We rent robot cells to foundries and machine shops for weeks or months at a time. We need a floor-mounted six-axis arm that loads heavy castings into machine tools. It works in coolant mist and iron dust, is moved often, and is driven by people who don't own it. After a crash or a move it must be working again quickly, on the customer's floor, without specialists.

The motors are driven from the customer's CNC cabinet, which is fed with three-phase 400 V. The tool face must be ISO 9409-1-200-6-M12. Our floor plates take M24 anchors. Units travel on our trucks and pass through workshop doors.

| Need | Target or limit |
|---|---|
| Payload at the tool face | 370 kg, its centre up to 200 mm ahead and 200 mm aside |
| Tool services carried on the arm | 50 kg |
| Reach, base axis to wrist centre | 2.7 m |
| Turn about the base | full circle |
| Turn of forearm and of tool | at least 5 turns either way |
| Speed: three main axes / forearm and wrist / tool | 85 / 90 / 120 °/s |
| Repeatability | 0.2 mm |
| Mass | at most 2,500 kg |
| Width for transport | at most 1.5 m |
| Protection | IP65 |
| After a runaway against the base's end stop | new parts fitted on site within one shift |
| Finding zero again | within 30 minutes, with hand tools |
| Volume | 150 a year |
| Cost to make | at most 50,000 euros |

## Design

**What 370 kg at 2.7 m asks**

I place the shoulder 460 mm ahead of the base axis, make the lower arm 1,050 mm long, and set the wrist centre 1,205 mm along the forearm and 250 mm above the elbow. With the arm leaning 75° and the elbow fully open, reach is 460 + 1,014 + 1,229 = 2,703 mm.

There the elbow stands 1.014 m ahead of the shoulder. The load, the services and an estimated 515 kg of elbow, forearm and wrist ask (370 + 50 + 515) × 9.81 × 1.014 = 9,300 Nm of axis 2. The arm itself brings that to about 10,700 Nm, or 10,200 without services. The largest reducer I want to buy is rated 7,000 Nm.

At the wrist, the load's centre lies √(482² + 200²) = 522 mm from axis 5. That is 1,900 Nm, and about 2,000 with the head's own weight.

**Keeping the elbow's drive off the elbow**

Axis 3 could be driven at the elbow. Its reducer and motor weigh 144 kg, which adds 1,430 Nm to axis 2. It would save a crank, which doesn't load that axis, and a link of some 40 kg. So both drives sit at the shoulder, one in each cheek of a forked column. The left one turns the arm. The right one turns a 400 mm crank, and a rear link takes its motion to the elbow. Both use the same reducer, 204 to 1, and the same 48 Nm motor, which gives 48 × 204 = 9,790 Nm before losses. Sharing them serves the cost limit.

The arm's second leg stands on a spherical roller bearing on the crank's stub, so one reducer doesn't take the link's and balancer's pull alone.

**Taking 3,300 Nm off the shoulder**

A counterweight 0.6 m behind the shoulder would need about 570 kg for this, and the robot would pass 2,500 kg. Springs do it with far less mass. Two packs lie in a flat case between the elbow and a lug 232 mm above the shoulder. The springs are 700 mm long when free, and 353 mm with the arm leaning 75°. At 41.5 N/mm for both packs that is 14.4 kN, on a lever of 232 mm: 3,340 Nm. The outer wire then sees about 780 MPa, and 340 with the arm upright, so the springs must be shot-peened and preset, and their fatigue life worked out.

**Turning a full circle round a bundle of cables**

A hollow central reducer would have to pass the harness and carry the whole tilting moment. I use a crossed roller slewing ring with inner teeth instead, and a 2,000 Nm reducer beside the centre. The whole ratio is 41 × 80/17 = 193, and the reducer's rating becomes 9,400 Nm at the ring. This leaves a way of 92 mm for a bundle of about 63. A roller bearing next to the pinion's teeth props it, so the reducer doesn't bear their tilting moment alone. An eccentric pin swings the ring 0.35 mm either way to set backlash.

A fixed stop would cost part of the circle. The column's finger therefore pushes a sliding dog. Finger and dog need 25 + 25 = 50 mm to let the finger reach the middle from either side, and the dog has 53.

A runaway at full reach holds about ½ × 5,700 kg·m² × (1.6 rad/s)² = 7.3 kJ. A rubber buffer in this room can't take that. A mild steel tube can, as it yields and folds up over some 75 mm, and it is cheap to renew. The motor pushes on meanwhile, and a runaway may ignore the control's limit. At the drive module's 70 A, 2.5 times the steady current, that is 2.5 × 48 × 193 = 23,200 Nm, or 58 kN at 0.4 m, and adds 4.3 kJ. A 3 mm wall would yield at 100 kN and take only 7.5 kJ of these 11.6. So the tube has a 5 mm wall and is 52 mm across, as the bar fills its bore. It yields at 738 mm² × 235 MPa = 173 kN and at that force takes 13 kJ, a tenth above the sum. Folding takes less, by Alexander's formula about 108 kN or 8.1 kJ, so the tube must be longer or thicker. Force and way are estimates to be tested.

The finger's push, 49 mm above the bar, then tips the dog with 8.5 kNm. Near the end of the dog's way, one side of the bar may take 7.1 kNm of this, and it yields at 6,280 mm³ × 750 MPa = 4.7 kNm. A bent bar can't be drawn out. I have to find a stouter bar or a lower finger, and check finger, dog, base and anchors for the new tube's yield force, 173 kN or more.

**A wrist without cables**

Motors in the wrist would need cables across axis 4, which rules out five turns. All three wrist motors sit behind the elbow. The whole forearm turns on a hollow spindle, and two concentric shafts inside it drive axes 5 and 6.

The reducers for these two sit at their joints. With the axis 5 reducer at the elbow, the shaft and its 80 mm mitre gears would carry 2,109 Nm, or 53 kN at the teeth. Behind 101 to 1 they carry 21 Nm. Axis 5 gets the larger reducer, rated 2,200 Nm, because no gear stage follows it. Axis 4 has 1,225 Nm doubled by a 54/27 spur pair. Axis 6 needs 3.63 kN × 0.2 m = 726 Nm and has 1,225.

**Iron where stiffness counts**

The large bodies are hollow castings in ductile iron. The forearm tube, 150 mm outside and 118 inside, takes about 6.9 kNm over 204,000 mm³, or 34 MPa, behind the worst load. The lower arm's closed section, with 16 mm walls front and back, sees less than 10 MPa. Stiffness and sound casting set these walls, not strength.

Welded bodies would need many cut plates, jigs and stress relief for every unit. At 150 a year I choose sand casting. Base, column, elbow housing and wrist head use packages of printed cores, which need no core boxes. The process asks for 1.5° of draft, 4 mm of stock on machined faces, and cored pockets with spot-faced seats for screw heads under a flange.

Gears are hobbed or milled from 16MnCr5 and case-hardened. Shafts and pins are 42CrMo4, except the inner long shaft: needles run directly on it, so it is hardened 100Cr6. Sheet parts are laser-cut.

**Cables, oil and dirt**

Each motor has a power and a signal cable, and all end at two connectors on the base. All but the axis 1 motor's pass through the centre of axis 1, where they twist. The wrist motors' cables climb the arm and hang in an 800 mm loop behind the arm, of which the open elbow takes 690. Oil fills the axis 1 drive, the shoulder reducers and the elbow's gear room. Pivots, ring gear and wrist run in grease, renewed through nipples and plugs. O-rings, lip seals and sealant close the joints. A floor in the column, with a seal on the cable guide, keeps dirt off the ring gear.

**Building it, and mending it in a customer's hall**

The column goes onto the base with its slewing ring, then the axis 1 drive enters from the side. Arm, crank and link are joined aside and lowered into the fork, and the shoulder reducers go in from outside. Elbow, forearm and wrist follow, then the balancer with the arm upright, and the harness last.

Every motor comes off from outside. The brakes sit in the motors, though, so without one the arm, forearm or wrist head would drop. A dead motor can't bring them to a locking pin, so the manual has the load taken off and all three slung or propped before any motor is unscrewed. To renew the stop's tubes, one set screw is loosened, the bar drawn out and the dog lifted. Each joint has a pair of reamed 8 mm holes. A two-pin gauge enters both only at zero, or whole turns from it on axes 4 and 6.

**Check against the brief**

- Payload: missed at full reach with its centre 200 mm ahead and aside, where axis 3 needs about 7,500 Nm against 7,000. With the load at the flange and no services on the arm, axes 2 and 3 need 6,860 and about 6,700 Nm. The offset asks 2,000 Nm of the wrist's 2,109. On estimated masses none of these is sure, so the parts must be weighed first.
- Services: the elbow has a pad and tray for 50 kg. Missed at full reach with full payload, where axis 2 needs about 7,350 Nm. The motors and the reducers' peak rating bear both cases briefly, so the control's load chart shortens the reach. To meet both I must buy larger shoulder reducers after all, at more cost and weight. They must be rated 8,300 Nm, a tenth above the need, as the masses are estimates. Their cases will be wider than the 396 mm that the cheeks are bored for, so cheeks, motor rings, the arm's foot and the crank have to be worked out anew round them.
- Reach: met, 2,703 mm.
- Full circle: met, ±180°.
- Forearm and tool turns: met, 7.5 either way.
- Speed: met by the gearing. Under load, 8 kW at 3,000 rpm gives axes 2 and 3 only 5,200 Nm each, so the motor's short-time torque there must be asked for. At 3,000 rpm the slowest main axis reaches 88 °/s, and the tool turning alone 120, but axes 4 and 5 would reach only 89. With both at 90, the forearm's turn adds to the axis 5 shaft's, and that motor runs at 15 rpm × (101 + 1) × 2 = 3,060 rpm. The tool's motor needs as much for 120 meanwhile. So the wrist motors are ordered for up to 3,500 rpm.
- Repeatability: to be tested. No encoder sits on an output, so it rests on backlash. At full reach the ring gear's alone is 0.02 × 2,703/240 = 0.23 mm, and must be set closer.
- Mass: met as drawn, 2,230 kg, to be confirmed on the scales. The changes below may add 270 kg.
- Width: met as drawn, 1,322 mm over the shoulder motors.
- Moving: missed. Lifting eyes or fork pockets must be added.
- IP65: to be tested, once the balancer's rods and bushes get the seals they lack.
- Stop repair: missed as long as a runaway can bend the bar. The time is to be tested once the bar holds.
- Zeroing time: to be tested.
- Tool face: six M12 on 200 mm, bore and dowel hole met. The flange is 236 mm across, not the standard's 250, and must grow.
- M24 anchors: met, four 26 mm holes.
- 400 V supply: the buyer must confirm the cabinet's 600 V link and six drive modules.
- Volume: the processes suit 150 a year; to be confirmed with the suppliers.
- Cost: not costed; quotes must come before release. Shared motors and reducers, the small axis 1 reducer and printed cores serve it.

Weak spots that stay open:

- The finger pushes the dog 49 mm above its bar, so the dog tends to tip. The new bar or finger must cure this. The crush test must include it, and show that the folds clear the shelf 11 mm below the tube.
- The roll pinion's eight M10 screws just hold the 2,100 Nm peak at low preload, so they are tightened to 50 kN each.
- The control must limit peak torque on axes 1 and 4 to what the pinions bear.
- Column, motor rings and wrist head have heavy places that may hide shrinkage. First castings get cut up.

Five changes hold up the release, and the model that follows has none: the larger shoulder reducers, a stop whose tubes, bar, finger, dog and base bear a runaway, lifting points, balancer seals and the wider tool flange.

design.py (build123d, millimetres) builds the pieces and their assembly, and ends with product, the parts list, where each made piece names the folder of its shop programs. Its other words: bodies: what moves as one, the first standing still; joins: how the copies of a body hold; joints: a tree, each at 0 in the pose drawn; stops: copies that meet at the end of a range; loops: pins that close a linkage; couples: gears, screws, belts and cables; springs: their two ends; cables: drawn only; order: each copy with the way it comes from, and how far; show: about six seconds of the product at work; stands: false if it is held, hung or bolted down; mounted: what a wall, door or bench holds; yearly: how many are made in a year; spec: the ratings, loads, sizes and flows of such a product; drives: what moves each axis; tools: tool points with their payload. Part 1 of 5:

FILE: design.py
"""Six-axis parallelogram robot, 370 kg payload, 2.7 m reach. It faces -y; its left side is +x."""

import math
from functools import cache
from typing import NamedTuple

from build123d import *


# ---------------------------------------------------------------- axes and pose
SHOULDER_REACH, SHOULDER_Z = 460, 1140
ARM_LENGTH = 1050
FOREARM_RISE, FOREARM_LENGTH = 250, 1205
FLANGE_REACH = 282
LEVER, LEVER_DROOP = 400, 5  # crank and elbow lever: length, and degrees below the forearm's line
POSE = {1: 0, 2: -12, 3: -73, 4: 32, 5: 54, 6: 0}  # axis 3 counts from the vertical
LIMITS = {1: (-180, 180), 2: (-60, 75), 3: (-231, -10), 4: (-2700, 2700), 5: (-125, 125), 6: (-2700, 2700)}
STOCK = 4  # machining stock on castings
DRAFT = math.tan(math.radians(1.5))
TIGHT, SNUG = 0.02, 0.014  # a shaft is so much larger than the hub or bearing that is pressed on it; SNUG on shafts of 20
SEAT_TIGHT, CUP_TIGHT = 0.01, 0.02  # a seat is so much smaller than a ball bearing (M7), or a tapered one (N7)
BUSH_TIGHT = 0.03  # a sintered bush, r7, is so much larger than its seat
PLAY = 0.04  # clearance of a pilot, taken off the spigot
TURNED = 0.1  # the same where spigot and bore are both wide and only turned
MILLED = 0.1  # a bought spigot's bore is so much wider where it is too large for the boring head and isn't ground
SHOULDER_FILLET = 1.5
SEAL_LEAD = (3, 7)  # the cone that leads a shaft into a seal from the side of its lip, DIN 3760: height, length
SHIM = 2  # shim rings are picked for the preload of tapered bearings and the mesh of mitre gears

# ---------------------------------------------------------------- metric screws: ISO 4762, ISO 273
PITCH = {4: 0.7, 6: 1, 8: 1.25, 10: 1.5, 12: 1.75, 16: 2}
TAP_DRILL = {4: 3.3, 6: 5, 8: 6.8, 10: 8.5, 12: 10.2, 16: 14}
CLEARANCE = {4: 4.5, 6: 6.6, 8: 9, 10: 11, 12: 13.5, 16: 17.5}
HEAD = {4: 7, 6: 10, 8: 13, 10: 16, 12: 18, 16: 24}
COUNTERBORE = {4: 8, 6: 11, 8: 15, 10: 18, 12: 20, 16: 26}
HEX_KEY = {4: 3, 6: 5, 8: 6, 10: 8, 12: 10, 16: 14}
KEYS = {20: (6, 6, 3.5), 24: (8, 7, 4), 38: (10, 8, 5), 40: (12, 8, 5)}  # DIN 6885 by shaft: width, height, depth in the shaft
END_THREADS = {24: (8, 19), 38: (12, 28)}  # DIN 332-2 by shaft: size, length
KEY_ROOM = 0.3  # over a key, in its hub
SPOT_STOCK = 2  # on the seat of a screw's head in a cored pocket
DOWEL, SMALL_DOWEL = (12, 30), (8, 20)  # ISO 2338: diameter, length
DIAMOND_HEADS = {DOWEL: (2, 10), SMALL_DOWEL: (1.2, 6.5)}  # beside a pilot or a dowel, a diamond pin sets only the angle: the width of its two lands, and across its relieved sides
GAUGE_D, GAUGE_DEPTH = 8, 12  # each axis has a reamed hole on either side of its joint; a two-pin gauge enters both only with the arm upright and the forearm level and straight


def polar(radius, angle):
    return radius * math.cos(math.radians(angle)), radius * math.sin(math.radians(angle))


def circle(pcd, count, first=0):
    return tuple(polar(pcd / 2, first + 360 * k / count) for k in range(count))


def corners(x, y):
    return (x, y), (-x, y), (-x, -y), (x, -y)


def up(z, x=0, y=0):
    return Plane((x, y, z), (1, 0, 0), (0, 0, 1))


def down(z, x=0, y=0):
    return Plane((x, y, z), (1, 0, 0), (0, 0, -1))


def left(x, y=0, z=0):
    return Plane((x, y, z), (0, 1, 0), (1, 0, 0))


def right(x, y=0, z=0):
    return Plane((x, y, z), (0, -1, 0), (-1, 0, 0))


def front(y, x=0, z=0):
    return Plane((x, y, z), (1, 0, 0), (0, -1, 0))


def back(y, x=0, z=0):
    return Plane((x, y, z), (-1, 0, 0), (0, 1, 0))


def outline(points, at=Plane.XY):
    """A face through points (x, y); a third value rounds that corner."""
    if sum(a[0] * b[1] - b[0] * a[1] for a, b in zip(points, [*points[1:], points[0]])) < 0:
        points = points[::-1]
    edges, ends = [], []
    for before, p, after in zip([points[-1], *points], points, [*points[1:], points[0]]):
        tip = Vector(p[:2])
        a, b = (Vector(before[:2]) - tip).normalized(), (Vector(after[:2]) - tip).normalized()
        half, r = math.radians(a.get_angle(b)) / 2, p[2] if len(p) > 2 else 0
        ends.append((tip + a * r / math.tan(half), tip + (a + b).normalized() * (r / math.sin(half) - r), tip + b * r / math.tan(half)) if r else (tip,))
    for this, following in zip(ends, [*ends[1:], ends[0]]):
        if len(this) > 1:
            edges.append(Edge.make_three_point_arc(*this))
        if (this[-1] - following[0]).length > 1e-6:
            edges.append(Edge.make_line(this[-1], following[0]))
    return at * Face(Wire(edges))


def inset(points, by):
    """The same outline, moved inward."""
    way = math.copysign(1, sum(a[0] * b[1] - b[0] * a[1] for a, b in zip(points, [*points[1:], points[0]])))
    moved = []
    for before, p, after in zip([points[-1], *points], points, [*points[1:], points[0]]):
        a, b = (Vector(p[:2]) - Vector(before[:2])).normalized(), (Vector(after[:2]) - Vector(p[:2])).normalized()
        step = Vector(-a.Y - b.Y, a.X + b.X) * (way * by / (1 + a.dot(b)))
        radius = [max(p[2] - by * math.copysign(1, a.cross(b).Z * way), 1)] if len(p) > 2 else []
        moved.append((p[0] + step.X, p[1] + step.Y, *radius))
    return moved


def slab(x0, x1, y0, y1, radius):
    return [(x0, y0, radius), (x1, y0, radius), (x1, y1, radius), (x0, y1, radius)]


def prism(points, z0, z1, at=Plane.XY):
    return Solid.extrude(outline(points, at.offset(z0)), at.z_dir * (z1 - z0))


def tapered(points, levels, at=Plane.XY):
    """The outline at each level (z, inset), joined by straight sides."""
    return Solid.make_loft([outline(inset(points, by), at.offset(z)).outer_wire() for z, by in levels], ruled=True)


def drafted(points, z0, z1, parting=None, at=Plane.XY):
    """A prism that is full size at the parting and leans in from there."""
    parting = z0 if parting is None else parting
    return tapered(points, [(z, abs(z - parting) * DRAFT) for z in sorted({z0, z1, min(max(parting, z0), z1)})], at)


def turned(profile, at=Plane.XY):
    """The solid that the profile (radius, z) sweeps about the plane's normal."""
    return at * Solid.revolve(outline(profile, Plane.XZ), 360, Axis.Z)


def rod(d, z0, z1, at=Plane.XY):
    return Solid.make_cylinder(d / 2, z1 - z0, at.offset(z0))


def boss(d, z0, z1, at=Plane.XY, edge=3):
    """A cast boss, d across at z0, with draft and a round edge at z1."""
    return turned([(0, z0), (d / 2, z0), (d / 2 - abs(z1 - z0) * DRAFT, z1, edge), (0, z1)], at)


def eased(profile, size=0.5):
    """A turned profile with a lead-in chamfer on each outside corner; a third value sets that corner's own."""
    way = sum(a[0] * b[1] - b[0] * a[1] for a, b in zip(profile, [*profile[1:], profile[0]]))
    points = []
    for before, p, after in zip([profile[-1], *profile], profile, [*profile[1:], profile[0]]):
        tip, c = Vector(p[:2]), p[2] if len(p) > 2 else size
        a, b = (Vector(before[:2]) - tip).normalized(), (Vector(after[:2]) - tip).normalized()
        if c and p[0] and abs(a.dot(b)) < 0.1 and b.cross(a).Z * way > 0:
            points += [(round(q.X, 4), round(q.Y, 4)) for q in (tip + a * c, tip + b * c)]
        else:
            points.append(p[:2])
    return points


def stepped(*steps, start=0):
    """One side of a turned profile from its steps (diameter, z where it ends)."""
    points = []
    for d, z in steps:
        points += [(d / 2, start), (d / 2, z)]
        start = z
    return points


def led_in(points):
    """The same side, with a seal's lead-in on its second step."""
    r, z = points[2]
    return [*points[:2], (r - SEAL_LEAD[0], z), (r, z + SEAL_LEAD[1]), *points[3:]]


def lathed(outside, inside=None, size=0.5):
    """The closed, chamfered profile of a turned piece; both sides are given with z rising."""
    return eased(outside + (inside or [(0, outside[0][1]), (0, outside[-1][1])])[::-1], size)


def round_corner(d, z, radius):
    """Fillets the inside corner, of this diameter and at this height, of the turned piece that is being built."""
    fillet([edge for edge in edges().filter_by(GeomType.CIRCLE) if abs(2 * edge.radius - d) + abs(edge.arc_center.Z - z) < 1e-3], radius)


class Holes(NamedTuple):
    """Holes into the plane. thread: depth that is tapped at d; sink: counterbore (diameter, depth); over: metal above the plane; fine: the pitch, if it isn't coarse; back: spot face at the far end (diameter, depth of its seat)."""

    what: str
    at: Plane
    spots: tuple
    d: float
    depth: float
    thread: float = 0
    sink: tuple = (0, 0)
    through: bool = False
    reamed: bool = False
    over: float = 0
    fine: float = 0
    back: tuple = ()

    @property
    def pitch(self):
        return self.fine or PITCH[self.d]

    @property
    def tap_drill(self):
        return self.d - self.fine if self.fine else TAP_DRILL[self.d]

    def places(self):
        return [self.at.location * Pos(x, y) for x, y in self.spots]

    def tools(self):
        r = (self.tap_drill if self.thread and not self.through else self.d) / 2
        wide, deep = (self.d, self.thread) if self.thread and not self.through else self.sink
        mouth = [(wide / 2, self.over), (wide / 2, -deep), (r, -deep)] if deep else [(r, self.over)]
        end = [(r, -self.back[1]), (self.back[0] / 2, -self.back[1]), (self.back[0] / 2, -self.depth)] if self.back else [(r, -self.depth)]
        tool = turned([(0, self.over), *mouth, *end, (0, -self.depth - (0 if self.through else 0.6 * r))])
        return [place * tool for place in self.places()]


class Bolts(NamedTuple):
    """A set of socket cap screws. Planes given to it are the joint face, with z toward the heads."""

    size: int
    length: int
    grip: float
    spots: tuple
    sink: float = 0

    def clear(self, what, at, start=0, over=0):
        top = self.grip + self.sink
        return Holes(what, at.offset(top), self.spots, CLEARANCE[self.size], top - start, sink=(COUNTERBORE[self.size], self.sink), through=True, over=over)

    def pockets(self, at, over):
        """Cored room for heads under a flange."""
        return [rod(COUNTERBORE[self.size] + 2, self.grip + SPOT_STOCK, self.grip + self.sink + over, Plane(at.location * Pos(x, y))) for x, y in self.spots]

    def plain(self, what, at):
        """The holes from the joint face into those pockets, each with a seat that is spot-faced from behind."""
        return Holes(what, Plane(at.origin, at.x_dir, -at.z_dir), tuple((x, -y) for x, y in self.spots), CLEARANCE[self.size], self.grip + SPOT_STOCK + 1, through=True, back=(COUNTERBORE[self.size], self.grip))

    def tapped(self, what, at, through=0):
        thread = through or math.ceil(self.length - self.grip + 2 * PITCH[self.size])
        return Holes(what, at, self.spots, self.size, through or math.ceil(thread + 2.5 * PITCH[self.size]), thread, through=bool(through))

    def screws(self, frame):
        return [frame * Pos(x, y, self.grip) * make_cap_screw(self.size, self.length) for x, y in self.spots]


class Seat(NamedTuple):
    """A machined face (depth 0) or bore in a casting. core: the diameter that is free already; over: metal above the plane; spigot: what is left standing."""

    what: str
    at: Plane
    d: float
    depth: float = 0
    core: float = 0
    over: float = STOCK + 1
    ease: float = 0
    fit: bool = False
    spigot: float = 0

    def tools(self):
        r, c, inner = self.d / 2, self.ease, self.spigot / 2
        if self.spigot:
            return [turned([(inner - c, self.over), (r, self.over), (r, -self.depth), (inner, -self.depth), *[(inner, -c), (inner - c, 0)] * bool(c)], self.at)]
        mouth = [(0, 0), (r + c, 0), (r, -c)] if c else [(0, self.over), (r, self.over)]
        return [turned([*mouth, (r, -self.depth), (0, -self.depth)], self.at)]


def pilot(what, at, d, depth, core=None):
    """A bore that fits, with its lead-in, in a face that is machined already."""
    return Seat(what, at, d, depth, d - 2 * STOCK if core is None else core, over=0, ease=0.8, fit=True)


def machine(*features):
    """Cuts seats and holes from the piece that is being built."""
    if features:
        add([tool for feature in features for tool in feature.tools()], mode=Mode.SUBTRACT, clean=False)


def dowel_holes(at, spots, size=DOWEL):
    return Holes("dowels", at, spots, size[0], size[1] / 2 + 3, reamed=True)


def gauge_hole(at, depth=GAUGE_DEPTH):
    return Holes("gauge", at, ((0, 0),), GAUGE_D, depth, reamed=True, over=2)


def hub_keyway(bore, z0, z1):
    width, height, sunk = KEYS[round(bore)]
    return Solid.make_box(round(bore) / 2 + height - sunk + KEY_ROOM, width, z1 - z0, Plane((0, -width / 2, z0)))


def key_shape(shaft, length, z):
    """A key as it lies in a shaft along z, on its +x side."""
    width, height, sunk = KEYS[shaft]
    return prism(slab(-width / 2, width / 2, -length / 2, length / 2, width / 2), 0, height, left(shaft / 2 - sunk, 0, z))


# ---------------------------------------------------------------- gears
class Gear(NamedTuple):
    module: float
    teeth: int
    face: float
    bore: float = 0
    length: float = 0
    close: bool = False  # it runs behind a reducer, at a centre distance that is set

    @property
    def r(self):
        return self.module * self.teeth / 2

    @property
    def tip(self):
        return self.r + self.module

    @property
    def backlash(self):
        return 0.01 if self.close else 0.05 * self.module  # the maker grinds the close ones and laps the mitre pairs after hardening


def half_tooth(module, teeth, radius, backlash):
    """Half the angle that a 20 degree involute tooth spans at this radius."""
    pressure = math.radians(20)
    roll = math.acos(min(module * teeth / 2 * math.cos(pressure) / radius, 1))
    return (math.pi / 2 - backlash / module) / teeth + math.tan(pressure) - pressure - math.tan(roll) + roll


def root_fillet(gear):
    """(radius, degrees from the tooth's middle) along the curve that the hob's rounded tip leaves."""
    tip, lean = 0.2 * gear.module, math.tan(math.radians(20))
    depth = 1.25 * gear.module - tip
    aside = (math.pi / 4 + 1.25 * lean) * gear.module - gear.backlash / 2 + tip * math.tan(math.radians(35))
    points = []
    for rolled in (depth / lean * t for t in (0, 0.12, 0.3, 0.55, 1)):
        reach = 1 + tip / math.hypot(rolled, depth)
        x, y = rolled * reach, gear.r - depth * reach
        points.append((math.hypot(x, y), math.degrees((aside + rolled) / gear.r - math.atan2(x, y))))
    return points


def toothed(gear, inner=False):
    """The outline of a spur gear with a tooth on +x; inner: the opening of a ring gear, which has a gap there."""
    m, z = gear.module, gear.teeth
    root = [] if inner else root_fillet(gear)
    start, high = (gear.r - 0.85 * m, gear.r + 1.25 * m) if inner else (root.pop()[0], gear.tip)
    radii = [start + (high - start) * t for t in (0.1 * bool(root), 0.3, 0.6, 1)]
    flank = root + [(r, math.degrees(half_tooth(m, z, r, -gear.backlash if inner else gear.backlash))) for r in radii]
    edges = []
    for k in range(z):
        at = lambda r, a: polar(r, a + 360 * k / z)
        (low, foot), top = flank[0], flank[-1][1]
        edges += [Edge.make_spline([at(r, -a) for r, a in flank]), Edge.make_three_point_arc(at(high, -top), at(high, 0), at(high, top)), Edge.make_spline([at(r, a) for r, a in flank[::-1]])]
        edges.append(Edge.make_three_point_arc(at(low, foot), at(low, 180 / z), at(low, 360 / z - foot)))
    return Face(Wire(edges))


def on_cone(gear, along, height):
    """(radius, z) on a mitre gear whose apex is the origin: so far along its pitch cone, so high above it."""
    return (along + height) / math.sqrt(2), (along - height) / math.sqrt(2)


def mitre_profile(gear, hub):
    heel = gear.r * math.sqrt(2)
    toe = 1 - gear.face / heel
    sides = [on_cone(gear, heel * toe, -1.45 * gear.module * toe), on_cone(gear, heel * toe, gear.module * toe), on_cone(gear, heel, gear.module), on_cone(gear, heel, -1.45 * gear.module)]
    bore = gear.bore / 2
    return eased([(bore, sides[0][1]), *[(*p, 0) for p in sides], (hub / 2, sides[-1][1]), (hub / 2, gear.length), (bore, gear.length)])


def mitre_gap(gear):
    """Half the width of a tooth gap at the heel, at root, pitch line and above the tip: (half width, height)."""
    m, virtual = gear.module, gear.teeth * math.sqrt(2)
    r, points = m * virtual / 2, []
    for height in (-1.25 * m, 0, 1.15 * m):
        angle = math.pi / virtual - half_tooth(m, virtual, r + height, 1.6 * gear.backlash)
        points.append(((r + height) * math.sin(angle), (r + height) * math.cos(angle) - r))
    return points


def mitre_cutter(gear):
    """One tooth gap, on +x: its section shrinks toward the apex."""
    heel, wires = gear.r * math.sqrt(2), []
    for size in (0.95 - gear.face / heel, 1.05):
        sides = [[Vector(r, way * w, z) * size for w, h in mitre_gap(gear) for r, z in [on_cone(gear, heel, h)]] for way in (1, -1)]
        wires.append(Wire([Edge.make_three_point_arc(*sides[0]), Edge.make_line(sides[0][2], sides[1][2]), Edge.make_three_point_arc(*sides[1][::-1]), Edge.make_line(sides[1][0], sides[0][0])]))
    return Solid.make_loft(wires, ruled=True)


def point(frame, x=0, y=0, z=0):
    return (frame * Pos(x, y, z)).position


def way(frame, x=0, y=0, z=1):
    return point(frame, x, y, z) - frame.position


def meshed(driver, a, frame, b, inner=False):
    """Turns gear b about its frame's z until it meshes with gear a at driver. Gives that place, and b's turns for one of a's."""
    if abs(way(driver).dot(way(frame))) < 0.5:
        pitch_point = driver.position + (way(driver) + way(frame)) * a.r
    else:
        across = frame.position - driver.position
        pitch_point = driver.position + (across - way(driver) * across.dot(way(driver))).normalized() * a.r
    arms = [pitch_point - f.position for f in (driver, frame)]
    sense = math.copysign(1, way(driver).cross(arms[0]).dot(way(frame).cross(arms[1])))
    angles = [math.degrees(math.atan2(arm.dot(way(f, 0, 1, 0)), arm.dot(way(f, 1, 0, 0)))) for arm, f in zip(arms, (driver, frame))]
    phase = sense * angles[0] * a.teeth / 360 + (0 if inner else 0.5)
    return frame * Rot(0, 0, angles[1] - phase * 360 / b.teeth), sense * a.teeth / b.teeth


# ---------------------------------------------------------------- standard parts
@cache
def make_cap_screw(size, length):
    with BuildPart() as screw:
        add(turned([(0, -length), (size / 2 - 0.6, -length), (size / 2, 0.6 - length), (size / 2, 0), (HEAD[size] / 2, 0), (HEAD[size] / 2, 0.9 * size), (HEAD[size] / 2 - 0.1 * size, size), (0, size)]))
        with BuildSketch(up(size)):
            RegularPolygon(HEX_KEY[size] / 2, 6, major_radius=False)
        extrude(amount=-0.55 * size, mode=Mode.SUBTRACT)
    return screw.part


@cache
def make_cylinder(d, length, bore=0):
    """Dowels, tie rods and washers."""
    with BuildPart() as part:
        add(turned(lathed(stepped((d, length)), stepped((bore, length)) if bore else None, 0.3)))
    return part.part


def make_shim(bore, outside):
    return make_cylinder(outside, SHIM, bore + 0.1)


def dowels(frame, spots, size=DOWEL):
    return [frame * Pos(x, y, -size[1] / 2) * make_cylinder(size[0] + SNUG, size[1]) for x, y in spots]


@cache
def make_diamond_pin(size):
    """Its head stands on z = 0, with the lands on the y axis; a p6 shank in a reamed hole keeps them there."""
    (d, length), (land, waist) = size, DIAMOND_HEADS[size]
    tip = math.sqrt((d - PLAY) ** 2 - land**2) / 2 * waist / (waist - land)
    with BuildPart() as pin:
        add(turned(lathed(stepped((d + TIGHT, 0), (d - PLAY, length / 2), start=-length / 2), size=0.3)))
        with BuildSketch():
            Circle(d)
            Polygon((waist / 2, 0), (0, tip), (-waist / 2, 0), (0, -tip), mode=Mode.SUBTRACT)
        extrude(amount=length / 2, mode=Mode.SUBTRACT)
    return pin.part


def diamond_pin(frame, spot, centre=(0, 0), size=DOWEL):
    """It gives way along the line to the pilot or dowel at the centre."""
    return frame * Pos(*spot) * Rot(0, 0, math.degrees(math.atan2(spot[1] - centre[1], spot[0] - centre[0]))) * make_diamond_pin(size)


@cache
def make_bush(bore, outside, length, play=0):
    with BuildPart() as bush:
        add(turned(lathed(stepped((outside + BUSH_TIGHT, length)), stepped((bore + play, length)), 0.3)))
    return bush.part


@cache
def make_nut():
    with BuildPart() as nut:  # ISO 4032 M16
        with BuildSketch():
            RegularPolygon(12, 6, major_radius=False)
            Circle(8, mode=Mode.SUBTRACT)
        extrude(amount=14.8)
    return nut.part


@cache
def make_key(shaft, length):
    width, height, _ = KEYS[shaft]
    with BuildPart() as key:
        with BuildSketch():
            SlotOverall(length, width)
        extrude(amount=height)
        chamfer(key.faces().sort_by(Axis.Z)[0].edges() + key.faces().sort_by(Axis.Z)[-1].edges(), 0.3)
    return key.part


def sunk_key(frame, shaft, length, z):
    return frame * Plane((shaft / 2 - KEYS[shaft][2], 0, z), (0, 0, 1), (1, 0, 0)).location * make_key(shaft, length)


@cache
def make_o_ring(bore, cord):
    with BuildPart() as ring:
        Torus((bore + cord) / 2, cord / 2)
    return ring.part


OIL_PLUG, ACCESS_PLUG, PLUG_PITCH = (12, 10, 6), (26, 12, 12), 1.5  # DIN 906, which seal in their thread: diameter, length, key
NIPPLE_D, NIPPLE_PITCH, NIPPLE_LENGTH = 8, 1, 5.5  # DIN 71412 A
SET_SCREW = (10, 30, 5)  # ISO 4026: diameter, length, key


def oil_holes(at, spots, depth, thread=0, plug=OIL_PLUG):
    """Tapped right through, unless a thread's depth is given."""
    return Holes("plugs", at, spots, plug[0], depth, thread or depth, through=not thread, fine=PLUG_PITCH, over=1)


def nipple_hole(at, depth):
    return Holes("grease nipple", at, ((0, 0),), NIPPLE_D, depth, NIPPLE_LENGTH + 2.5, fine=NIPPLE_PITCH)


@cache
def make_socket_plug(d, length, key):
    """Screw plugs and set screws."""
    with BuildPart() as plug:
        add(turned(lathed(stepped((d, 0), start=-length))))
        with BuildSketch():
            RegularPolygon(key / 2, 6, major_radius=False)
        extrude(amount=-5, mode=Mode.SUBTRACT)
    return plug.part


@cache
def make_grease_nipple():
    with BuildPart() as nipple:
        Cylinder(NIPPLE_D / 2, NIPPLE_LENGTH, align=(Align.CENTER, Align.CENTER, Align.MAX))
        chamfer(nipple.edges().group_by(Axis.Z)[0], 0.6)
        with BuildSketch():
            RegularPolygon(4.5, 6, major_radius=False, rotation=30)
        extrude(amount=3)
        add(turned([(0, 0), (3, 0), (2.45, 1.4), (2.45, 2.8), (3.25, 3.8), (3.25, 4.9), (1.6, 7.5), (0, 7.5)], up(3)))
        with Locations((0, 0, 10.5)):
            Cylinder(1, 1, mode=Mode.SUBTRACT)
            with Locations((0, 0, -0.9)):
                Sphere(0.9)  # the ball that closes it
        add(rod(2.5, -NIPPLE_LENGTH, 3), mode=Mode.SUBTRACT)
    return nipple.part


def outward(radius, angle, z):
    """A plane that faces away from the z axis."""
    return Plane(Rot(0, 0, angle) * left(radius, 0, z).location)


POWER_D, SIGNAL_D = (17, 17, 17, 12, 12, 12), 8  # the six motors' cables
CLIP_BOLT, EARTH_BOLT = Bolts(8, 10, 2, ((0, 0),)), Bolts(8, 12, 2, ((0, 0),))


def clip_axis(bundle):
    """Where the cables pass through a clip, along y."""
    return back(0, bundle / 2 + 12, bundle / 2 + 3.5)


@cache
def make_clip(bundle):
    axis = clip_axis(bundle)
    with BuildPart() as clip:  # DIN 3016-1: a steel band in a rubber lining
        add([rod(bundle + 6, -12, 12, axis), prism([(-10, -10, 8), (axis.origin.X, -10), (axis.origin.X, 10), (-10, 10, 8)], 0, CLIP_BOLT.grip)])
        add(rod(bundle, -13, 13, axis), mode=Mode.SUBTRACT)
        machine(CLIP_BOLT.clear("screw", up(0)))
    return clip.part


LUG_BARREL = (12, 21, 3.4)  # from, to, radius
EARTH_WASHER = (15, 0.8, 8.4)  # DIN 6798 A: outside, thickness, bore
LUG_THICK = EARTH_BOLT.grip - EARTH_WASHER[1]


@cache
def make_earth_lug():
    start, end, r = LUG_BARREL
    with BuildPart() as lug:
        add([prism(slab(-6.25, start + 2, -6.25, 6.25, 6), 0, LUG_THICK), rod(2 * r, start, end, left(0, 0, r + 0.2))])
        machine(Holes("screw", up(LUG_THICK), EARTH_BOLT.spots, 8.4, LUG_THICK, through=True))
    return lug.part


class Gland(NamedTuple):
    """A split cable entry frame over a cored way; its grommets (x, y, cable) seal and grip."""

    way: float
    grommets: tuple

    def bolts(self, under=0):
        return Bolts(6, 35, 20 + under, ((-self.way / 2 - 11, 0), (self.way / 2 + 11, 0)), 6)

    def face(self, margin=0):
        x, y = self.way / 2 + 21 + margin, self.way / 2 + 6 + margin
        return slab(-x, x, -y, y, 6)


GLAND_HEIGHT, GLAND_COLLAR = 26, 12
HARNESS_RADIUS, HARNESS_ANGLES = 15, ((-30, 30), (-90, 90), (210, 150))  # the wrist motors' power and signal cables in their bundle
MOTOR_GLAND = Gland(34, ((-6, 0, POWER_D[0]), (10, 0, SIGNAL_D)))
HARNESS_GLAND = Gland(48, tuple((*polar(HARNESS_RADIUS, angle), d) for pair in HARNESS_ANGLES for angle, d in zip(pair, (POWER_D[3], SIGNAL_D))))


@cache
def make_gland_block(gland):
    with BuildPart() as block:
        add(tapered(gland.face(), [(0, 0), (GLAND_HEIGHT - 3, 0), (GLAND_HEIGHT, 2)]))
        add(turned(lathed(stepped((gland.way - 1, 1), start=-GLAND_COLLAR))))  # its collar lines the wall
        machine(gland.bolts().clear("wall", up(0)), *[Holes("grommet", up(GLAND_HEIGHT), ((x, y),), d + 0.2, GLAND_HEIGHT + GLAND_COLLAR, through=True) for x, y, d in gland.grommets])
    return block.part


@cache
def make_shaft_seal(shaft, outside, width):
    r, h = shaft / 2, (outside - shaft) / 2
    case = [(0.93, 0), (1, 0.1), (1, 0.9), (0.93, 1), (0.76, 1), (0.72, 0.95), (0.72, 0.28)]
    lip = [(0.3, 0.28), (0.25, 0.42), (0.4, 0.6), (0.4, 0.8), (0.3, 0.95), (0.23, 0.95), (0, 0.72), (0.2, 0.28), (0.22, 0)]
    with BuildPart() as seal:
        add(turned([(r + a * h, b * width) for a, b in case] + [(r + a * width, b * width) for a, b in lip]))
    return seal.part


class Bearing(NamedTuple):
    """Stands on z = 0; a tapered one has its outer ring's back there."""

    name: str
    bore: float
    outside: float
    width: float
    cup: float = 0
    rollers: bool = False  # straight or barrel rollers, in rings that hold together

    @property
    def seat(self):
        return self.outside - (CUP_TIGHT if self.cup else SEAT_TIGHT)

    @property
    def mid(self):
        return (self.bore + self.outside) / 4

    @property
    def ball(self):
        return (self.outside - self.bore) * 0.13  # radius of a ball or roller


@cache
def make_outer_ring(b):
    r, slope = b.outside / 2, math.tan(math.radians(14))
    race = b.mid + 0.9 * b.ball + 0.05
    with BuildPart() as ring:
        if b.cup:
            add(turned(eased([(race - b.width / 2 * slope, 0, 0), (r, 0, 1.5), (r, b.cup), (race + (b.cup - b.width / 2) * slope, b.cup, 0)])))
        elif b.rollers:
            add(turned(lathed(stepped((b.outside, b.width)), stepped((2 * b.mid - 1.6 * b.ball, 2), (2 * (b.mid + b.ball) + 0.06, b.width - 2), (2 * b.mid - 1.6 * b.ball, b.width)), 0.6)))
        else:
            add(turned(lathed(stepped((b.outside, b.width)), stepped((2 * b.mid + 1.2 * b.ball, b.width)), 0.6)))
            with Locations((0, 0, b.width / 2)):
                Torus(b.mid, b.ball + 0.03, mode=Mode.SUBTRACT)
    return ring.part


@cache
def make_inner_ring(b):
    """With its balls or rollers."""
    r, slope = b.bore / 2, math.tan(math.radians(14))
    with BuildPart() as ring:
        if b.cup:
            race, low, high = b.mid - 0.8 * b.ball, 0.2 * b.width, 0.82 * b.width
            add(turned(eased([(r, 0.08 * b.width), (race - 0.42 * b.width * slope, 0.08 * b.width, 0), (race + 0.36 * b.width * slope, 0.86 * b.width, 0), (b.mid + 0.2 * b.ball, 0.86 * b.width), (b.mid + 0.2 * b.ball, b.width), (r, b.width, 1.5)])))
            with PolarLocations(0, int(2.6 * b.mid / b.ball)), Locations(Pos(b.mid, 0, b.width / 2) * Rot(0, 14, 0)):
                Cylinder(0.87 * b.ball, 0.85 * (high - low))
        elif b.rollers:
            add(turned(lathed(stepped((2 * b.mid - 1.8 * b.ball, b.width)), stepped((b.bore, b.width)), 0.6)))
            with PolarLocations(b.mid, int(2.4 * b.mid / b.ball)), Locations((0, 0, b.width / 2)):
                Cylinder(b.ball, b.width - 4.2)
        else:
            add(turned(lathed(stepped((2 * b.mid - 1.2 * b.ball, b.width)), stepped((b.bore, b.width)), 0.6)))
            with PolarLocations(b.mid, min(int(1.8 * b.mid / b.ball), 14)), Locations(Pos(0, 0, b.width / 2) * Rot(0, 90, 0)):
                Sphere(b.ball)
    return ring.part


# Bearings: bore, outside, width, and width of a tapered one's outer ring
ELBOW_BEARING = Bearing("taper roller bearing 30216", 80, 140, 28.25, 22)
LINK_BEARING = Bearing("taper roller bearing 30210", 50, 90, 21.75, 17)
SPINDLE_BEARING = Bearing("taper roller bearing 32024", 120, 180, 38, 29)
PINION_BEARING = Bearing("ball bearing 6308-2RS C3", 40, 90, 23)
TUBE_BEARING = Bearing("ball bearing 6008-2RS", 40, 68, 15)
SHAFT_BEARING = Bearing("ball bearing 6004-2RS C3", 20, 42, 12)
CHEEK_BEARING = Bearing("ball bearing 61814-2RS C3", 70, 90, 10)
BARREL_BEARING = Bearing("full complement roller bearing NCF 2924", 120, 165, 27, rollers=True)
HUB_BEARING = Bearing("sealed spherical roller bearing BS2-2218-2RS", 90, 160, 48, rollers=True)

# Drawn cup needle bearing HK2020
NEEDLE_BEARING_BORE = 20  # shaft diameter, inside the needles
NEEDLE_BEARING_OD = 26  # outside diameter, once pressed in
NEEDLE_BEARING_L = 20  # width
NEEDLE_BEARING_NEEDLE = 2  # needle diameter
NEEDLE_BEARING_N = 26  # needles
NEEDLE_BEARING_WALL = 1.0  # cup wall


def make_needle_bearing_cup():
    with BuildPart() as cup:
        Cylinder(NEEDLE_BEARING_OD / 2, NEEDLE_BEARING_L)
        fillet(cup.edges().filter_by(GeomType.CIRCLE), 0.8 * NEEDLE_BEARING_WALL)  # drawn and rolled over
        Cylinder(NEEDLE_BEARING_OD / 2 - NEEDLE_BEARING_WALL, NEEDLE_BEARING_L - 2 * NEEDLE_BEARING_WALL, mode=Mode.SUBTRACT)
        Cylinder(NEEDLE_BEARING_BORE / 2 + 0.2 * NEEDLE_BEARING_NEEDLE, NEEDLE_BEARING_L, mode=Mode.SUBTRACT)  # the lips keep the cage in
    return Pos(0, 0, NEEDLE_BEARING_L / 2) * cup.part


def make_needle_bearing_needles():
    middle, room = (NEEDLE_BEARING_BORE + NEEDLE_BEARING_NEEDLE) / 2, NEEDLE_BEARING_L - 2 * NEEDLE_BEARING_WALL
    with BuildPart() as needles:
        Cylinder(middle + 0.25 * NEEDLE_BEARING_NEEDLE, room - 0.2)  # the cage
        Cylinder(middle - 0.2 * NEEDLE_BEARING_NEEDLE, room, mode=Mode.SUBTRACT)
        with PolarLocations(middle, NEEDLE_BEARING_N):
            Cylinder(NEEDLE_BEARING_NEEDLE / 2 - 0.01, room - 0.4 * NEEDLE_BEARING_NEEDLE - 0.6)
    return Pos(0, 0, NEEDLE_BEARING_L / 2) * needles.part


# ---------------------------------------------------------------- servo motors: flange on z = 0, shaft along +z, sockets on the -y side
class Plug(NamedTuple):
    """A circular connector."""

    thread: int
    d: float
    length: float


LARGE_PLUG, SMALL_PLUG, SIGNAL_PLUG = Plug(40, 46, 72), Plug(23, 27, 48), Plug(17, 21, 40)


class Motor(NamedTuple):
    name: str
    side: float
    corner: float
    length: float
    flange: float
    pilot: float
    bolts: Bolts
    shaft: int
    reach: float
    collar: float
    key: float
    outlet: int  # the sockets face the flange (1) or the back (-1)
    plugs: tuple  # for power and for signals

    @property
    def key_z(self):
        return self.reach - self.key / 2 - 3

    @property
    def end_thread(self):
        size, length = END_THREADS[self.shaft]
        return Holes("shaft end", up(self.reach), ((0, 0),), size, length + 6, length)

    @property
    def rooms(self):
        """z where the stator's, the brake's and the encoder's room end."""
        return -0.62 * self.length, -0.8 * self.length, 8 - self.length

    def socket(self, k):
        """The mouth of the power (0) or signal (1) socket."""
        return Pos((-0.14, 0.14)[k] * self.side, -self.side / 2 - self.plugs[k].d / 2 - 2.5, 75 - self.length) * Rot(0, 90 - 90 * self.outlet, 0)


MAIN_MOTOR = Motor("AC servo motor 190, 48 Nm at standstill, 8 kW at 3000 rpm, 600 V link, with oil-tight shaft, 24 V brake of 60 Nm, absolute encoder and thermistor", 190, 52, 318, 18, 180, Bolts(12, 35, 18, circle(215, 4, 45)), 38, 80, 6, 63, 1, (LARGE_PLUG, SIGNAL_PLUG))
WRIST_MOTOR = Motor("AC servo motor 130, 15 Nm at standstill, 3.5 kW at 3000 rpm, 3500 rpm at most, 600 V link, with oil-tight shaft, 24 V brake of 18 Nm, absolute encoder and thermistor", 130, 38, 225, 12, 110, Bolts(8, 25, 12, circle(145, 4, 45)), 24, 58, 18, 32, -1, (SMALL_PLUG, SIGNAL_PLUG))
MOTOR_SPIGOT = 4
MOTOR_CORD, RECESS_WIDTH, RECESS_DEPTH = 2, 2.7, 1.55  # an O-ring lies round each motor's spigot


def motor_seat(at, m, core, room=0):
    """The O-ring's recess, and the pilot under it, which ends 1 beyond the spigot."""
    bore = pilot("motor pilot", at.offset(-RECESS_DEPTH), m.pilot + room, MOTOR_SPIGOT + 1 - RECESS_DEPTH, core)
    return Seat("O-ring recess", at, m.pilot + 2 * RECESS_WIDTH, RECESS_DEPTH, core, over=0), bore._replace(ease=0.3)


@cache
def make_motor_housing(m):
    h, c = m.side / 2, m.corner
    octagon = [(h, h - c), (h - c, h), (c - h, h), (-h, h - c), (-h, c - h), (c - h, -h), (h - c, -h), (h, c - h)]
    ribbed = [p for a, b in corners(1, 1) for p in [(a * h, b * (h - c + 12)), (a * (h - 6), b * (h - c + 12)), (a * (h - 9), b * (h - c + 5)), (a * (h - c + 5), b * (h - 9)), (a * (h - c + 12), b * (h - 6)), (a * (h - c + 12), b * h)][:: a * b]]
    stator, brake, encoder = m.rooms
    with BuildPart() as housing:
        add(prism(slab(-h, h, -h, h, 10), -m.flange, 0))
        add(prism(ribbed, brake, -m.flange))
        add(tapered([(*p, 8) for p in octagon], [(-m.length, 4), (4 - m.length, 1), (brake, 1)]))
        add(turned(lathed(stepped((m.pilot - PLAY, MOTOR_SPIGOT)))))
        for k, plug in enumerate(m.plugs):
            mouth = Plane(m.socket(k))
            add([rod(plug.d + 2, -52, 0, mouth), prism(slab(-plug.d / 2, plug.d / 2, 0, plug.d / 2 + 6, 2), -52, -24, mouth)])
            add([rod(plug.thread, -12, 0, mouth)], mode=Mode.SUBTRACT)
        add([rod(0.8 * m.side, stator, -m.flange - 10), rod(0.7 * m.side, encoder, stator - 6), rod(m.shaft + 6.2, encoder, 5)], mode=Mode.SUBTRACT)
        machine(m.bolts.clear("flange", down(0)))
    return housing.part


@cache
def make_motor_stator(m):
    low, high = m.rooms[0] + 2, -m.flange - 12
    with BuildPart() as stator:  # laminations between their winding heads
        add(turned(lathed(stepped((0.74 * m.side, low + 16), (0.8 * m.side, high - 16), (0.74 * m.side, high), start=low), stepped((0.5 * m.side + 1.5, high), start=low), 2)))
    return stator.part


@cache
def make_motor_brake(m):
    with BuildPart() as brake:  # magnet body, armature and pressure plate round the rotor's disc
        low, high = m.rooms[1], m.rooms[0] - 6
        add(turned(lathed(stepped((0.7 * m.side, high), start=low), stepped((m.shaft + 8, high - 14), (0.6 * m.side, high - 7), (m.shaft + 8, high), start=low))))
    return brake.part


@cache
def make_motor_encoder(m):
    with BuildPart() as encoder:  # sensing head, with its board behind it
        low = m.rooms[2]
        add(turned(lathed(stepped((0.7 * m.side, low + 2), (58, low + 28), start=low), [(0, low), (0, low + 10), (6.1, low + 10), (6.1, low + 28)], 0.3)))
    return encoder.part


@cache
def make_motor_rotor(m):
    stator, brake, encoder = m.rooms
    journal = m.shaft + 6
    with BuildPart() as rotor:
        add(turned(lathed(stepped((12, brake), (journal, stator - 19.7), (0.58 * m.side, stator - 13.3), (journal, stator + 18), (0.5 * m.side, -m.flange - 28), (journal, m.collar), (m.shaft - PLAY, m.reach), start=encoder + 12))))
        add(key_shape(m.shaft, m.key, m.key_z))
        machine(m.end_thread)
    return rotor.part


@cache
def make_motor_plug(p):
    with BuildPart() as plug:
        add(turned(lathed(stepped((p.thread, 0), (p.d + 2, 16), (p.d - 2, p.length - 10), (p.d - 6, p.length), start=-10))))
    return plug.part


# ---------------------------------------------------------------- cycloidal reducers: back of the case on z = 0, output toward +z
class Reducer(NamedTuple):
    name: str
    ratio: int
    flange_d: float
    flange: float
    body_d: float
    body: float
    out_d: float
    out: float
    spigot: float
    rear_pilot: float
    shaft: float
    closed: bool = False  # its case turns, and has a back wall that carries the input

    @property
    def groove(self):
        return self.rear_pilot - 5  # under its O-ring

    def with_collar(self, low, high, play=0):
        return stepped((self.shaft + 2 * play, 0.7 * self.body - play), (self.shaft + 10 + 2 * play, 0.8 * self.body + play), (self.shaft + 2 * play, high), start=low)


REAR_PILOT, SPIGOT, SEAL_CORD = 7, 5, 3


@cache
def make_reducer_case(r):
    with BuildPart() as case:
        outside = stepped((r.rear_pilot - PLAY, -5.6), (r.groove, -1.4), (r.rear_pilot - PLAY, 0), (r.flange_d, r.flange), (r.body_d - PLAY, r.body), start=-REAR_PILOT)
        inside = stepped((r.out_d + 0.2, 0.3 * r.body), (r.out_d + 12.2, 0.7 * r.body), (r.out_d + 0.2, r.body), start=-REAR_PILOT)
        add(turned(lathed(outside, inside, 0.3)))
        if r.closed:
            add(rod(r.out_d + 4, -REAR_PILOT, -0.5))
            machine(Holes("access", down(-REAR_PILOT), ((0, 0), *CARRIER_SPOTS), COUNTERBORE[12], REAR_PILOT, through=True))  # for the carrier's screws, and for an anvil that backs the input while its gear is driven home
        machine(*REDUCER_HOLES[r][0])
    return case.part


@cache
def make_reducer_carrier(r):
    with BuildPart() as carrier:
        outside = stepped((r.out_d, 0.3 * r.body + 0.1), (r.out_d + 12, 0.7 * r.body - 0.1), (r.out_d, r.out), (r.spigot - PLAY, r.out + SPIGOT))
        add(turned(lathed(outside, r.with_collar(0, r.out + SPIGOT, 0.1), 0.3)))
        machine(*REDUCER_HOLES[r][1])
    return carrier.part


@cache
def make_reducer_socket(r, motor, flange_z):
    """The input gear, bored for the shaft of a motor whose flange is at flange_z."""
    start, end = flange_z + motor.collar, flange_z + motor.reach + 2
    with BuildPart() as gear:
        add(turned(lathed(r.with_collar(start, r.body), stepped((motor.shaft, end), (0, r.body), start=start))))
        add(hub_keyway(motor.shaft, start, end), mode=Mode.SUBTRACT)
    return gear.part


@cache
def make_reducer_stub(r, gear, apex):
    """The input shaft, with a keyed end for the mitre gear whose apex is at z = apex."""
    side = -1 if apex > 0 else 1
    tip, shoulder = apex + side * (gear.length - MITRE_SEAT[gear]), apex + side * gear.length
    seat = gear.bore + (TIGHT if gear.bore > 20 else SNUG)
    steps = r.with_collar(0, shoulder) + stepped((seat, tip), start=shoulder) if apex > 0 else stepped((seat, shoulder), start=tip) + r.with_collar(shoulder, r.body - 5)
    with BuildPart() as stub:
        add(turned(lathed(steps)))
        add(key_shape(gear.bore, MITRE_KEY[gear], (tip + shoulder) / 2))
    return stub.part


BIG_MITRE, SMALL_MITRE = Gear(4, 20, 15, 40, 64), Gear(3, 16, 10, 20, 39)  # length: from the apex to the back of the hub
MITRE_HUB = {BIG_MITRE: 62, SMALL_MITRE: 34}
MITRE_SEAT = {BIG_MITRE: 24, SMALL_MITRE: 18}
MITRE_KEY = {BIG_MITRE: 20, SMALL_MITRE: 14}
GEAR_WAY = 86.5  # a large mitre gear passes the shoulder of its bearing


@cache
def make_mitre_gear(gear):
    with BuildPart() as mitre:
        add(turned(mitre_profile(gear, MITRE_HUB[gear])))
        with PolarLocations(0, gear.teeth, 180 / gear.teeth):
            add(mitre_cutter(gear), mode=Mode.SUBTRACT)
        add(hub_keyway(gear.bore, 0, gear.length), mode=Mode.SUBTRACT)
    return mitre.part


# A spacer takes a large mitre gear's thrust from its bearing to the next flange. A shim ring carries the bearing on its narrow shoulder and sets the mesh; another, behind it, takes up the stack
SPACER_START, SPACER_BORE = BIG_MITRE.length + PINION_BEARING.width, 80
PINION_SHOULDER, PINION_SHIM = BIG_MITRE.length - SHIM, (70, PINION_BEARING.outside - 0.2)


def spacer_profile(end):
    length = end - SPACER_START - SHIM
    return lathed(stepped((PINION_SHIM[1], length)), stepped((SPACER_BORE, length)))


@cache
def make_spacer(end):
    with BuildPart() as spacer:
        add(turned(spacer_profile(end)))
    return spacer.part


# ---------------------------------------------------------------- base and axis 1
FOOT_TOP, FOOT_RELIEF = 45, 5
BASE_TOP, BASE_RIM, RIM_THICK = 455, 333, 44
BASE_WALL = 20
FOOT = [(300, -352, 12), (150, -408, 300), (-150, -408, 300), (-315, -365, 45), (-410, -120, 250), (-410, 150, 250), (-325, 340, 100), (-215, 625, 50), (215, 625, 50), (325, 320, 60), (250, 168, 25), (100, 168, 20), (20, 50, 20), (20, -78, 20)]
ANCHORS, ANCHOR_HOLE, ANCHOR_PAD = ((150, -350), (-262, -322), (-196, 555), (196, 555)), 26, 84  # for M24 anchors
BAY = [(330, -382), (110, -170, 60), (22, -60, 100), (22, 60, 100), (105, 165, 60), (153, 235, 60), (153, 700), (640, 700), (640, -382)]  # the opening for the axis 1 drive
PLATE_Y, PLATE_Z, PLATE_THICK = 596, 150, 4  # connector plate
DRIVE_X, DRIVE_TURN, DRIVE_Z = 189, -15, 150  # the reducer's axis; the motor's heading and height
LEDGE_Z, LEDGE_THICK, LEDGE_D, BARREL_D = 345, 22, 296, 250
FLOOR_TOP = 13  # a cast floor closes the wiring room
RING_GEAR, BASE_PINION = Gear(6, 80, 67, close=True), Gear(6, 17, 58, close=True)
SLEW_RACE, SLEW_D, SLEW_GAP, COLUMN_Z = 580, 670, 4, 526
BASE_REDUCER = Reducer("cycloidal reducer 296, 41 to 1, 2000 Nm, with main bearings and seals", 41, LEDGE_D, 100, 220, 108, 190, 112, 80, 200, 50)
REDUCER_1_Z = LEDGE_Z - BASE_REDUCER.flange
SLEW_INNER_BOLTS = Bolts(16, 75, 50, circle(536, 18), 17)
SLEW_OUTER_BOLTS = Bolts(16, 55, RIM_THICK - 17, circle(630, 16, 11.25)[1:-1], 17)  # none over the drive
# The outer ring swings about one dowel. An eccentric pin opposite sets it against the pinion, 0.35 either way, before its screws are tightened
SLEW_INNER_DOWELS, SLEW_PIVOT, SLEW_ADJUSTER = circle(536, 2, 90), (0, 315), (0, -315)
SLEW_SLOT = 1  # the inner ring's second dowel stands in a slot, and may lie so much further in or out
ECCENTRIC_D, ECCENTRIC_BODY, ECCENTRIC_TIP, ECCENTRIC_THROW = 20, 14, 12, 0.7
ECCENTRIC_HEX = (8.1, 7)  # for a key of 8: across, deep
SLEW_NOTCHES, SLEW_NOTCH_R, SLEW_NOTCH_Z = (-62, -43, 2), 326, 466  # a grease nipple lies in each
LEDGE_BOLTS = Bolts(10, 110, 89, circle(272, 20, 9), 11)
ANGLE_FLANGE = 42
ANGLE_BOLTS = Bolts(12, 50, 29, circle(232, 4, 45), 13)
BASE_PINION_BOLTS = Bolts(12, 40, 20, circle(150, 8))
GUIDE_BOLTS = Bolts(8, 25, 10, circle(130, 4, 45))
GUIDE_D = 110
PLATE_GASKET, SQUEEZED = 2, 0.8  # gaskets are drawn at their free thickness, and screwed down to this part of it
PLATE_BOLTS = Bolts(8, 20, PLATE_THICK + SQUEEZED * PLATE_GASKET, corners(104, 66))
BOX_IN, BOX_OUT = 122, 150  # the connector housing's side walls, inside and outside
WINDOW = slab(-88, 88, -52, 52, 12)
BASE_GLAND = left(BOX_OUT + 2, 350, 285)  # the axis 1 motor's cables leave here
SERVICE_AT = right(-BOX_OUT - 2, 456, 160)  # through this window a driver reaches the harness's clip and the earth screw
BASE_BUNDLE, CLIP_Y, EARTH_Y, CLIP_Z = 65, 392, 505, 126

REAR_SCREWS = tuple((x, -y) for x, y in SLEW_OUTER_BOLTS.spots if y < 0 and abs(x) < BOX_IN)  # these two are driven through plugged holes in the floor
RING_ACCESS = down(366, *polar(268, -95))  # the inner ring's screws pass over this plug, which also lets spent grease out
BARREL_NIPPLE, BARREL_SEAT = left(DRIVE_X + BARREL_D / 2, 0, 381), 397  # grease rises through the pinion's bearing to the teeth
RIM_BLOCK, RIM_PLATE = (-69, 75, 360, 406), (-67, 98, 424, 452)  # angle, half width, from and to height
# The column's finger pushes a dog along a bar, so that the stop lies just past 180 degrees either way.
# A steel tube stops a runaway arm by folding up, and is then renewed. The stop's z is the bar, its y is up
STOP_ANGLE, STOP_RADIUS, STOP_Z = 57, 400, 421
STOP = Rot(0, 0, STOP_ANGLE) * back(0, STOP_RADIUS, STOP_Z).location
STOP_BAR_D, DOG_HALF, DOG_TRAVEL, DOG_UNDER = 40, 25, 53, 33
CRUSH_D, CRUSH_WALL, CRUSH_LENGTH, CRUSH_SEAT = 52, 5, 115, 6
STOP_IN, STOP_THICK, STOP_REACH = DOG_HALF + CRUSH_LENGTH - CRUSH_SEAT + DOG_TRAVEL, 40, 66
STOP_CHEEK = [(-STOP_REACH, -62, 34), (-STOP_REACH, 32, 30), (160, 32), (160, -72), (20, -72, 60)]
STOP_SHELF = [(-STOP_IN - 5, -44), (STOP_IN + 5, -44), (STOP_IN + 5, 160), (100, 190), (-100, 190), (-STOP_IN - 5, 160)]
STOP_PAD = up(STOP_Z - DOG_UNDER - 0.2, *polar(STOP_RADIUS, STOP_ANGLE))  # it keeps the dog upright
STOP_LOCK = Plane(STOP * right(-STOP_REACH, 0, -STOP_IN - STOP_THICK / 2).location)
DRIVE_1 = Pos(DRIVE_X, 0, REDUCER_1_Z)


def buffer_hole(buffer, at):
    return Bolts(*buffer[2:], 0, ((0, 0),)).tapped("buffer", at)


@cache
def base_body():
    with BuildPart() as body:
        add(turned([(0, 30), (388, 30), (378, 52), (208, 330, 35), (292, BASE_TOP - RIM_THICK, 12), (BASE_RIM, BASE_TOP - RIM_THICK, 3), (BASE_RIM, BASE_TOP + STOCK), (0, BASE_TOP + STOCK)]))
        with BuildPart() as box:  # the connector housing
            add(drafted(slab(-BOX_OUT, BOX_OUT, 120, PLATE_Y + 14, 22), 30, 420))
            add(prism([(100, 0), (700, 0), (700, 210), (490, 352, 150), (370, 385, 40), (335, 416), (100, 416)], -200, 200, left(0)), mode=Mode.INTERSECT)
        add(prism(BAY, 0, LEDGE_Z - 2), mode=Mode.SUBTRACT)
        add([prism(slab(-half, half, low, high, 5), -110, 0, outward(BASE_RIM + proud, angle, 0)) for (angle, half, low, high), proud in ((RIM_BLOCK, -4), (RIM_PLATE, 2))])
        add(boss(48, -50, 0, RING_ACCESS))
        add(tapered(FOOT, [(FOOT_RELIEF, 0), (FOOT_TOP - 5, 1), (FOOT_TOP, 5)]))
        add([boss(ANCHOR_PAD, FOOT_RELIEF + 1, -STOCK, up(0, x, y)) for x, y in ANCHORS])
        add(turned([(0, FOOT_TOP), (70, FOOT_TOP, 12), (100, 260), (0, 260)], up(0, *ANCHORS[0])), mode=Mode.SUBTRACT)
        add(turned([(0, LEDGE_Z - STOCK), (LEDGE_D / 2, LEDGE_Z - STOCK), (LEDGE_D / 2, LEDGE_Z + LEDGE_THICK), (BARREL_D / 2, LEDGE_Z + LEDGE_THICK, 4), (BARREL_D / 2, BASE_TOP - 2, 6), (0, BASE_TOP - 2)], up(0, DRIVE_X)))
        add(prism(slab(-STOP_REACH, 42, -DOG_UNDER - 4, 60, 3), -STOP_IN - 1, STOP_IN + 1, Plane(STOP)), mode=Mode.SUBTRACT)  # the dog's way
        add([prism(STOP_CHEEK, side * STOP_IN, side * (STOP_IN + STOP_THICK), Plane(STOP)) for side in (1, -1)])
        add([prism(STOP_SHELF, -72, -DOG_UNDER - 4, Plane(STOP * Plane((0, 0, 0), (0, 0, 1), (0, 1, 0)).location)), boss(100, -8, STOCK, STOP_PAD, 2)])
        add(prism(slab(-120, 120, -82, 82, 12), -20, 0, SERVICE_AT))
        add(prism(MOTOR_GLAND.face(4), -20, 0, BASE_GLAND))
    return body.part


@cache
def base_room():
    with BuildPart() as room:
        add(turned([(0, FLOOR_TOP), (345, FLOOR_TOP, 10), (345, 62, 10), (184, 330, 50), (236, 385, 15), (236, BASE_TOP - 24, 15), (0, BASE_TOP - 24)]))
        add(prism([(150, FLOOR_TOP), (PLATE_Y - 22, FLOOR_TOP, 10), (PLATE_Y - 22, 268, 15), (482, 332, 130), (326, 370, 180), (150, 370)], -BOX_IN, BOX_IN, left(0)))
        add(prism([(150, 360), (282, 360), (276, BASE_TOP - 30, 15), (150, BASE_TOP - 30)], 6 - BOX_IN, BOX_IN - 6, left(0)))
        add([prism(inset(BAY, -BASE_WALL + 2), -30, LEDGE_Z + LEDGE_THICK), rod(BARREL_D, 300, BASE_TOP, up(0, DRIVE_X)), rod(225, -30, 275, up(0, *ANCHORS[0]))], mode=Mode.SUBTRACT)
        add([boss(48, 0, FOOT_RELIEF + 16, up(0, x, y)) for x, y in REAR_SCREWS], mode=Mode.SUBTRACT)
        add(rod(GUIDE_D - 2 * STOCK, 380, BASE_TOP + 20))
        add([prism(WINDOW, -30, 0, back(PLATE_Y, 0, PLATE_Z)), prism(slab(-120, 120, -82, 82, 12), 0, 30, back(PLATE_Y, 0, PLATE_Z))])
        add([rod(MOTOR_GLAND.way, -50, 20, BASE_GLAND), prism(WINDOW, -40, 20, SERVICE_AT)])
        core = BARREL_BEARING.outside / 2 - STOCK
        add(turned([(0, 330), (104, 330), (104, BARREL_SEAT - 6, 8), (core, BARREL_SEAT - 3), (core, BASE_TOP + 20), (0, BASE_TOP + 20)], up(0, DRIVE_X)))
        add(SLEW_OUTER_BOLTS.pockets(down(BASE_TOP), 66))
    return room.part


BASE_UNDER = [
    *[Seat("foot pad", down(0, x, y), ANCHOR_PAD + 4) for x, y in ANCHORS],
    Seat("reducer face", down(LEDGE_Z, DRIVE_X), LEDGE_D + 2, core=200),
    pilot("reducer pilot", down(LEDGE_Z, DRIVE_X), BASE_REDUCER.body_d, 10, 206),
]
BASE_OVER = [
    Seat("slewing ring face", up(BASE_TOP), 2 * BASE_RIM + 6, core=96),
    pilot("cable guide seat", up(BASE_TOP), GUIDE_D, 12),
    pilot("pinion bearing seat", up(BASE_TOP, DRIVE_X), BARREL_BEARING.outside, BASE_TOP - BARREL_SEAT + 5),
]
ANCHOR_FACES = [Seat("anchor spot face", up(FOOT_TOP - 2, x, y), 52, over=8) for x, y in ANCHORS]
STOP_FACE = Seat("stop pad", STOP_PAD, 104)
SLEW_SCREW_HOLES = SLEW_OUTER_BOLTS.plain("slewing ring", down(BASE_TOP))
# Holes by which the mill holds it
BASE_TOOLING = [Holes("tooling", up(FOOT_TOP), ((-180, 604), (180, 604), (-40, -396), (-398, 0), (-300, 340), (215, -368), (-345, -225), (252, 470)), 9, FOOT_TOP - FOOT_RELIEF, through=True, over=2)]
BASE_HOLES = [
    Holes("anchors", up(FOOT_TOP - 2), ANCHORS, ANCHOR_HOLE, FOOT_TOP - 2, through=True),
    dowel_holes(up(BASE_TOP), (SLEW_PIVOT,)),
    Holes("eccentric pin", up(BASE_TOP), (SLEW_ADJUSTER,), ECCENTRIC_D, ECCENTRIC_BODY + 0.5, reamed=True),
    Holes("key way", up(BASE_TOP), (SLEW_ADJUSTER,), 11, RIM_THICK, through=True),
    LEDGE_BOLTS.tapped("reducer", down(LEDGE_Z, DRIVE_X))._replace(thread=LEDGE_THICK + 4, depth=LEDGE_THICK + 8),
    GUIDE_BOLTS.tapped("cable guide", up(BASE_TOP), 25),
    PLATE_BOLTS.tapped("connector plate", back(PLATE_Y, 0, PLATE_Z), 23),
    PLATE_BOLTS.tapped("service cover", SERVICE_AT),
    *[Holes("stop bar", Plane(STOP * face(side * (STOP_IN + STOP_THICK)).location), ((0, 0),), STOP_BAR_D, STOP_THICK, through=True, over=1) for side, face in ((1, up), (-1, down))],
    Holes("set screw", STOP_LOCK, ((0, 0),), SET_SCREW[0], STOP_REACH - 16, STOP_REACH - 16, through=True, over=1),
    MOTOR_GLAND.bolts().tapped("gland", BASE_GLAND),
    EARTH_BOLT._replace(spots=((-CLIP_Y, 0), (-EARTH_Y, 0))).tapped("clip and earth", right(BOX_IN, 0, CLIP_Z)),
    oil_holes(down(FOOT_RELIEF), tuple((x, -y) for x, y in REAR_SCREWS), 16, plug=ACCESS_PLUG),
    oil_holes(RING_ACCESS, ((0, 0),), BASE_TOP - RING_ACCESS.origin.Z + 1, 16, ACCESS_PLUG),
    nipple_hole(BARREL_NIPPLE, 23),
    gauge_hole(left(BASE_RIM, 0, BASE_TOP - RIM_THICK / 2)),
]


@cache
def make_base():
    with BuildPart() as base:
        add(base_body())
        add(base_room(), mode=Mode.SUBTRACT)
        machine(*BASE_UNDER, *BASE_OVER, *ANCHOR_FACES, STOP_FACE, *BASE_TOOLING, SLEW_SCREW_HOLES, *BASE_HOLES)
    return base.part


SLEW_INNER_HOLES = [SLEW_INNER_BOLTS.clear("column", down(COLUMN_Z)), dowel_holes(up(COLUMN_Z), SLEW_INNER_DOWELS[:1])]
SLEW_NIPPLES = [outward(SLEW_NOTCH_R, angle, SLEW_NOTCH_Z) for angle in SLEW_NOTCHES]
SLEW_OUTER_HOLES = [SLEW_OUTER_BOLTS.tapped("base", down(BASE_TOP)), dowel_holes(down(BASE_TOP, *SLEW_PIVOT), ((0, 0),)), *[nipple_hole(at, SLEW_NOTCH_R - SLEW_RACE / 2 + 1) for at in SLEW_NIPPLES]]
SLEW_MID = (BASE_TOP + COLUMN_Z) / 2


@cache
def make_slewing_inner_ring():
    r, low = SLEW_RACE / 2, BASE_TOP + SLEW_GAP
    with BuildPart() as ring:
        add(turned([(200, low), (r - 1, low), (r - 1, SLEW_MID - 13), (r + 12, SLEW_MID), (r - 1, SLEW_MID + 13), (r - 1, COLUMN_Z), (200, COLUMN_Z)]))
        extrude(up(low) * toothed(RING_GEAR, inner=True), RING_GEAR.face, mode=Mode.SUBTRACT)
        with BuildSketch(up(COLUMN_Z, *SLEW_INNER_DOWELS[1])):
            SlotCenterToCenter(2 * SLEW_SLOT, DOWEL[0] + PLAY, rotation=90)
        extrude(amount=-SLEW_INNER_HOLES[1].depth, mode=Mode.SUBTRACT)
        machine(*SLEW_INNER_HOLES)
    return ring.part


@cache
def make_slewing_outer_ring():
    r, top = SLEW_RACE / 2, COLUMN_Z - SLEW_GAP
    with BuildPart() as ring:
        add(turned(eased([(r, BASE_TOP), (SLEW_D / 2, BASE_TOP, 3), (SLEW_D / 2, top, 1), (r, top), (r, SLEW_MID + 12.1), (r + 12.1, SLEW_MID, 0), (r, SLEW_MID - 12.1)])))
        add([prism(slab(-18, 18, -14, 9, 3), 0, 12, at) for at in SLEW_NIPPLES], mode=Mode.SUBTRACT)
        with BuildSketch(up(BASE_TOP, *SLEW_ADJUSTER)):
            SlotCenterToCenter(4 * ECCENTRIC_THROW, DOWEL[0], rotation=90)
        extrude(amount=ECCENTRIC_TIP + 1, mode=Mode.SUBTRACT)
        machine(*SLEW_OUTER_HOLES)
    return ring.part
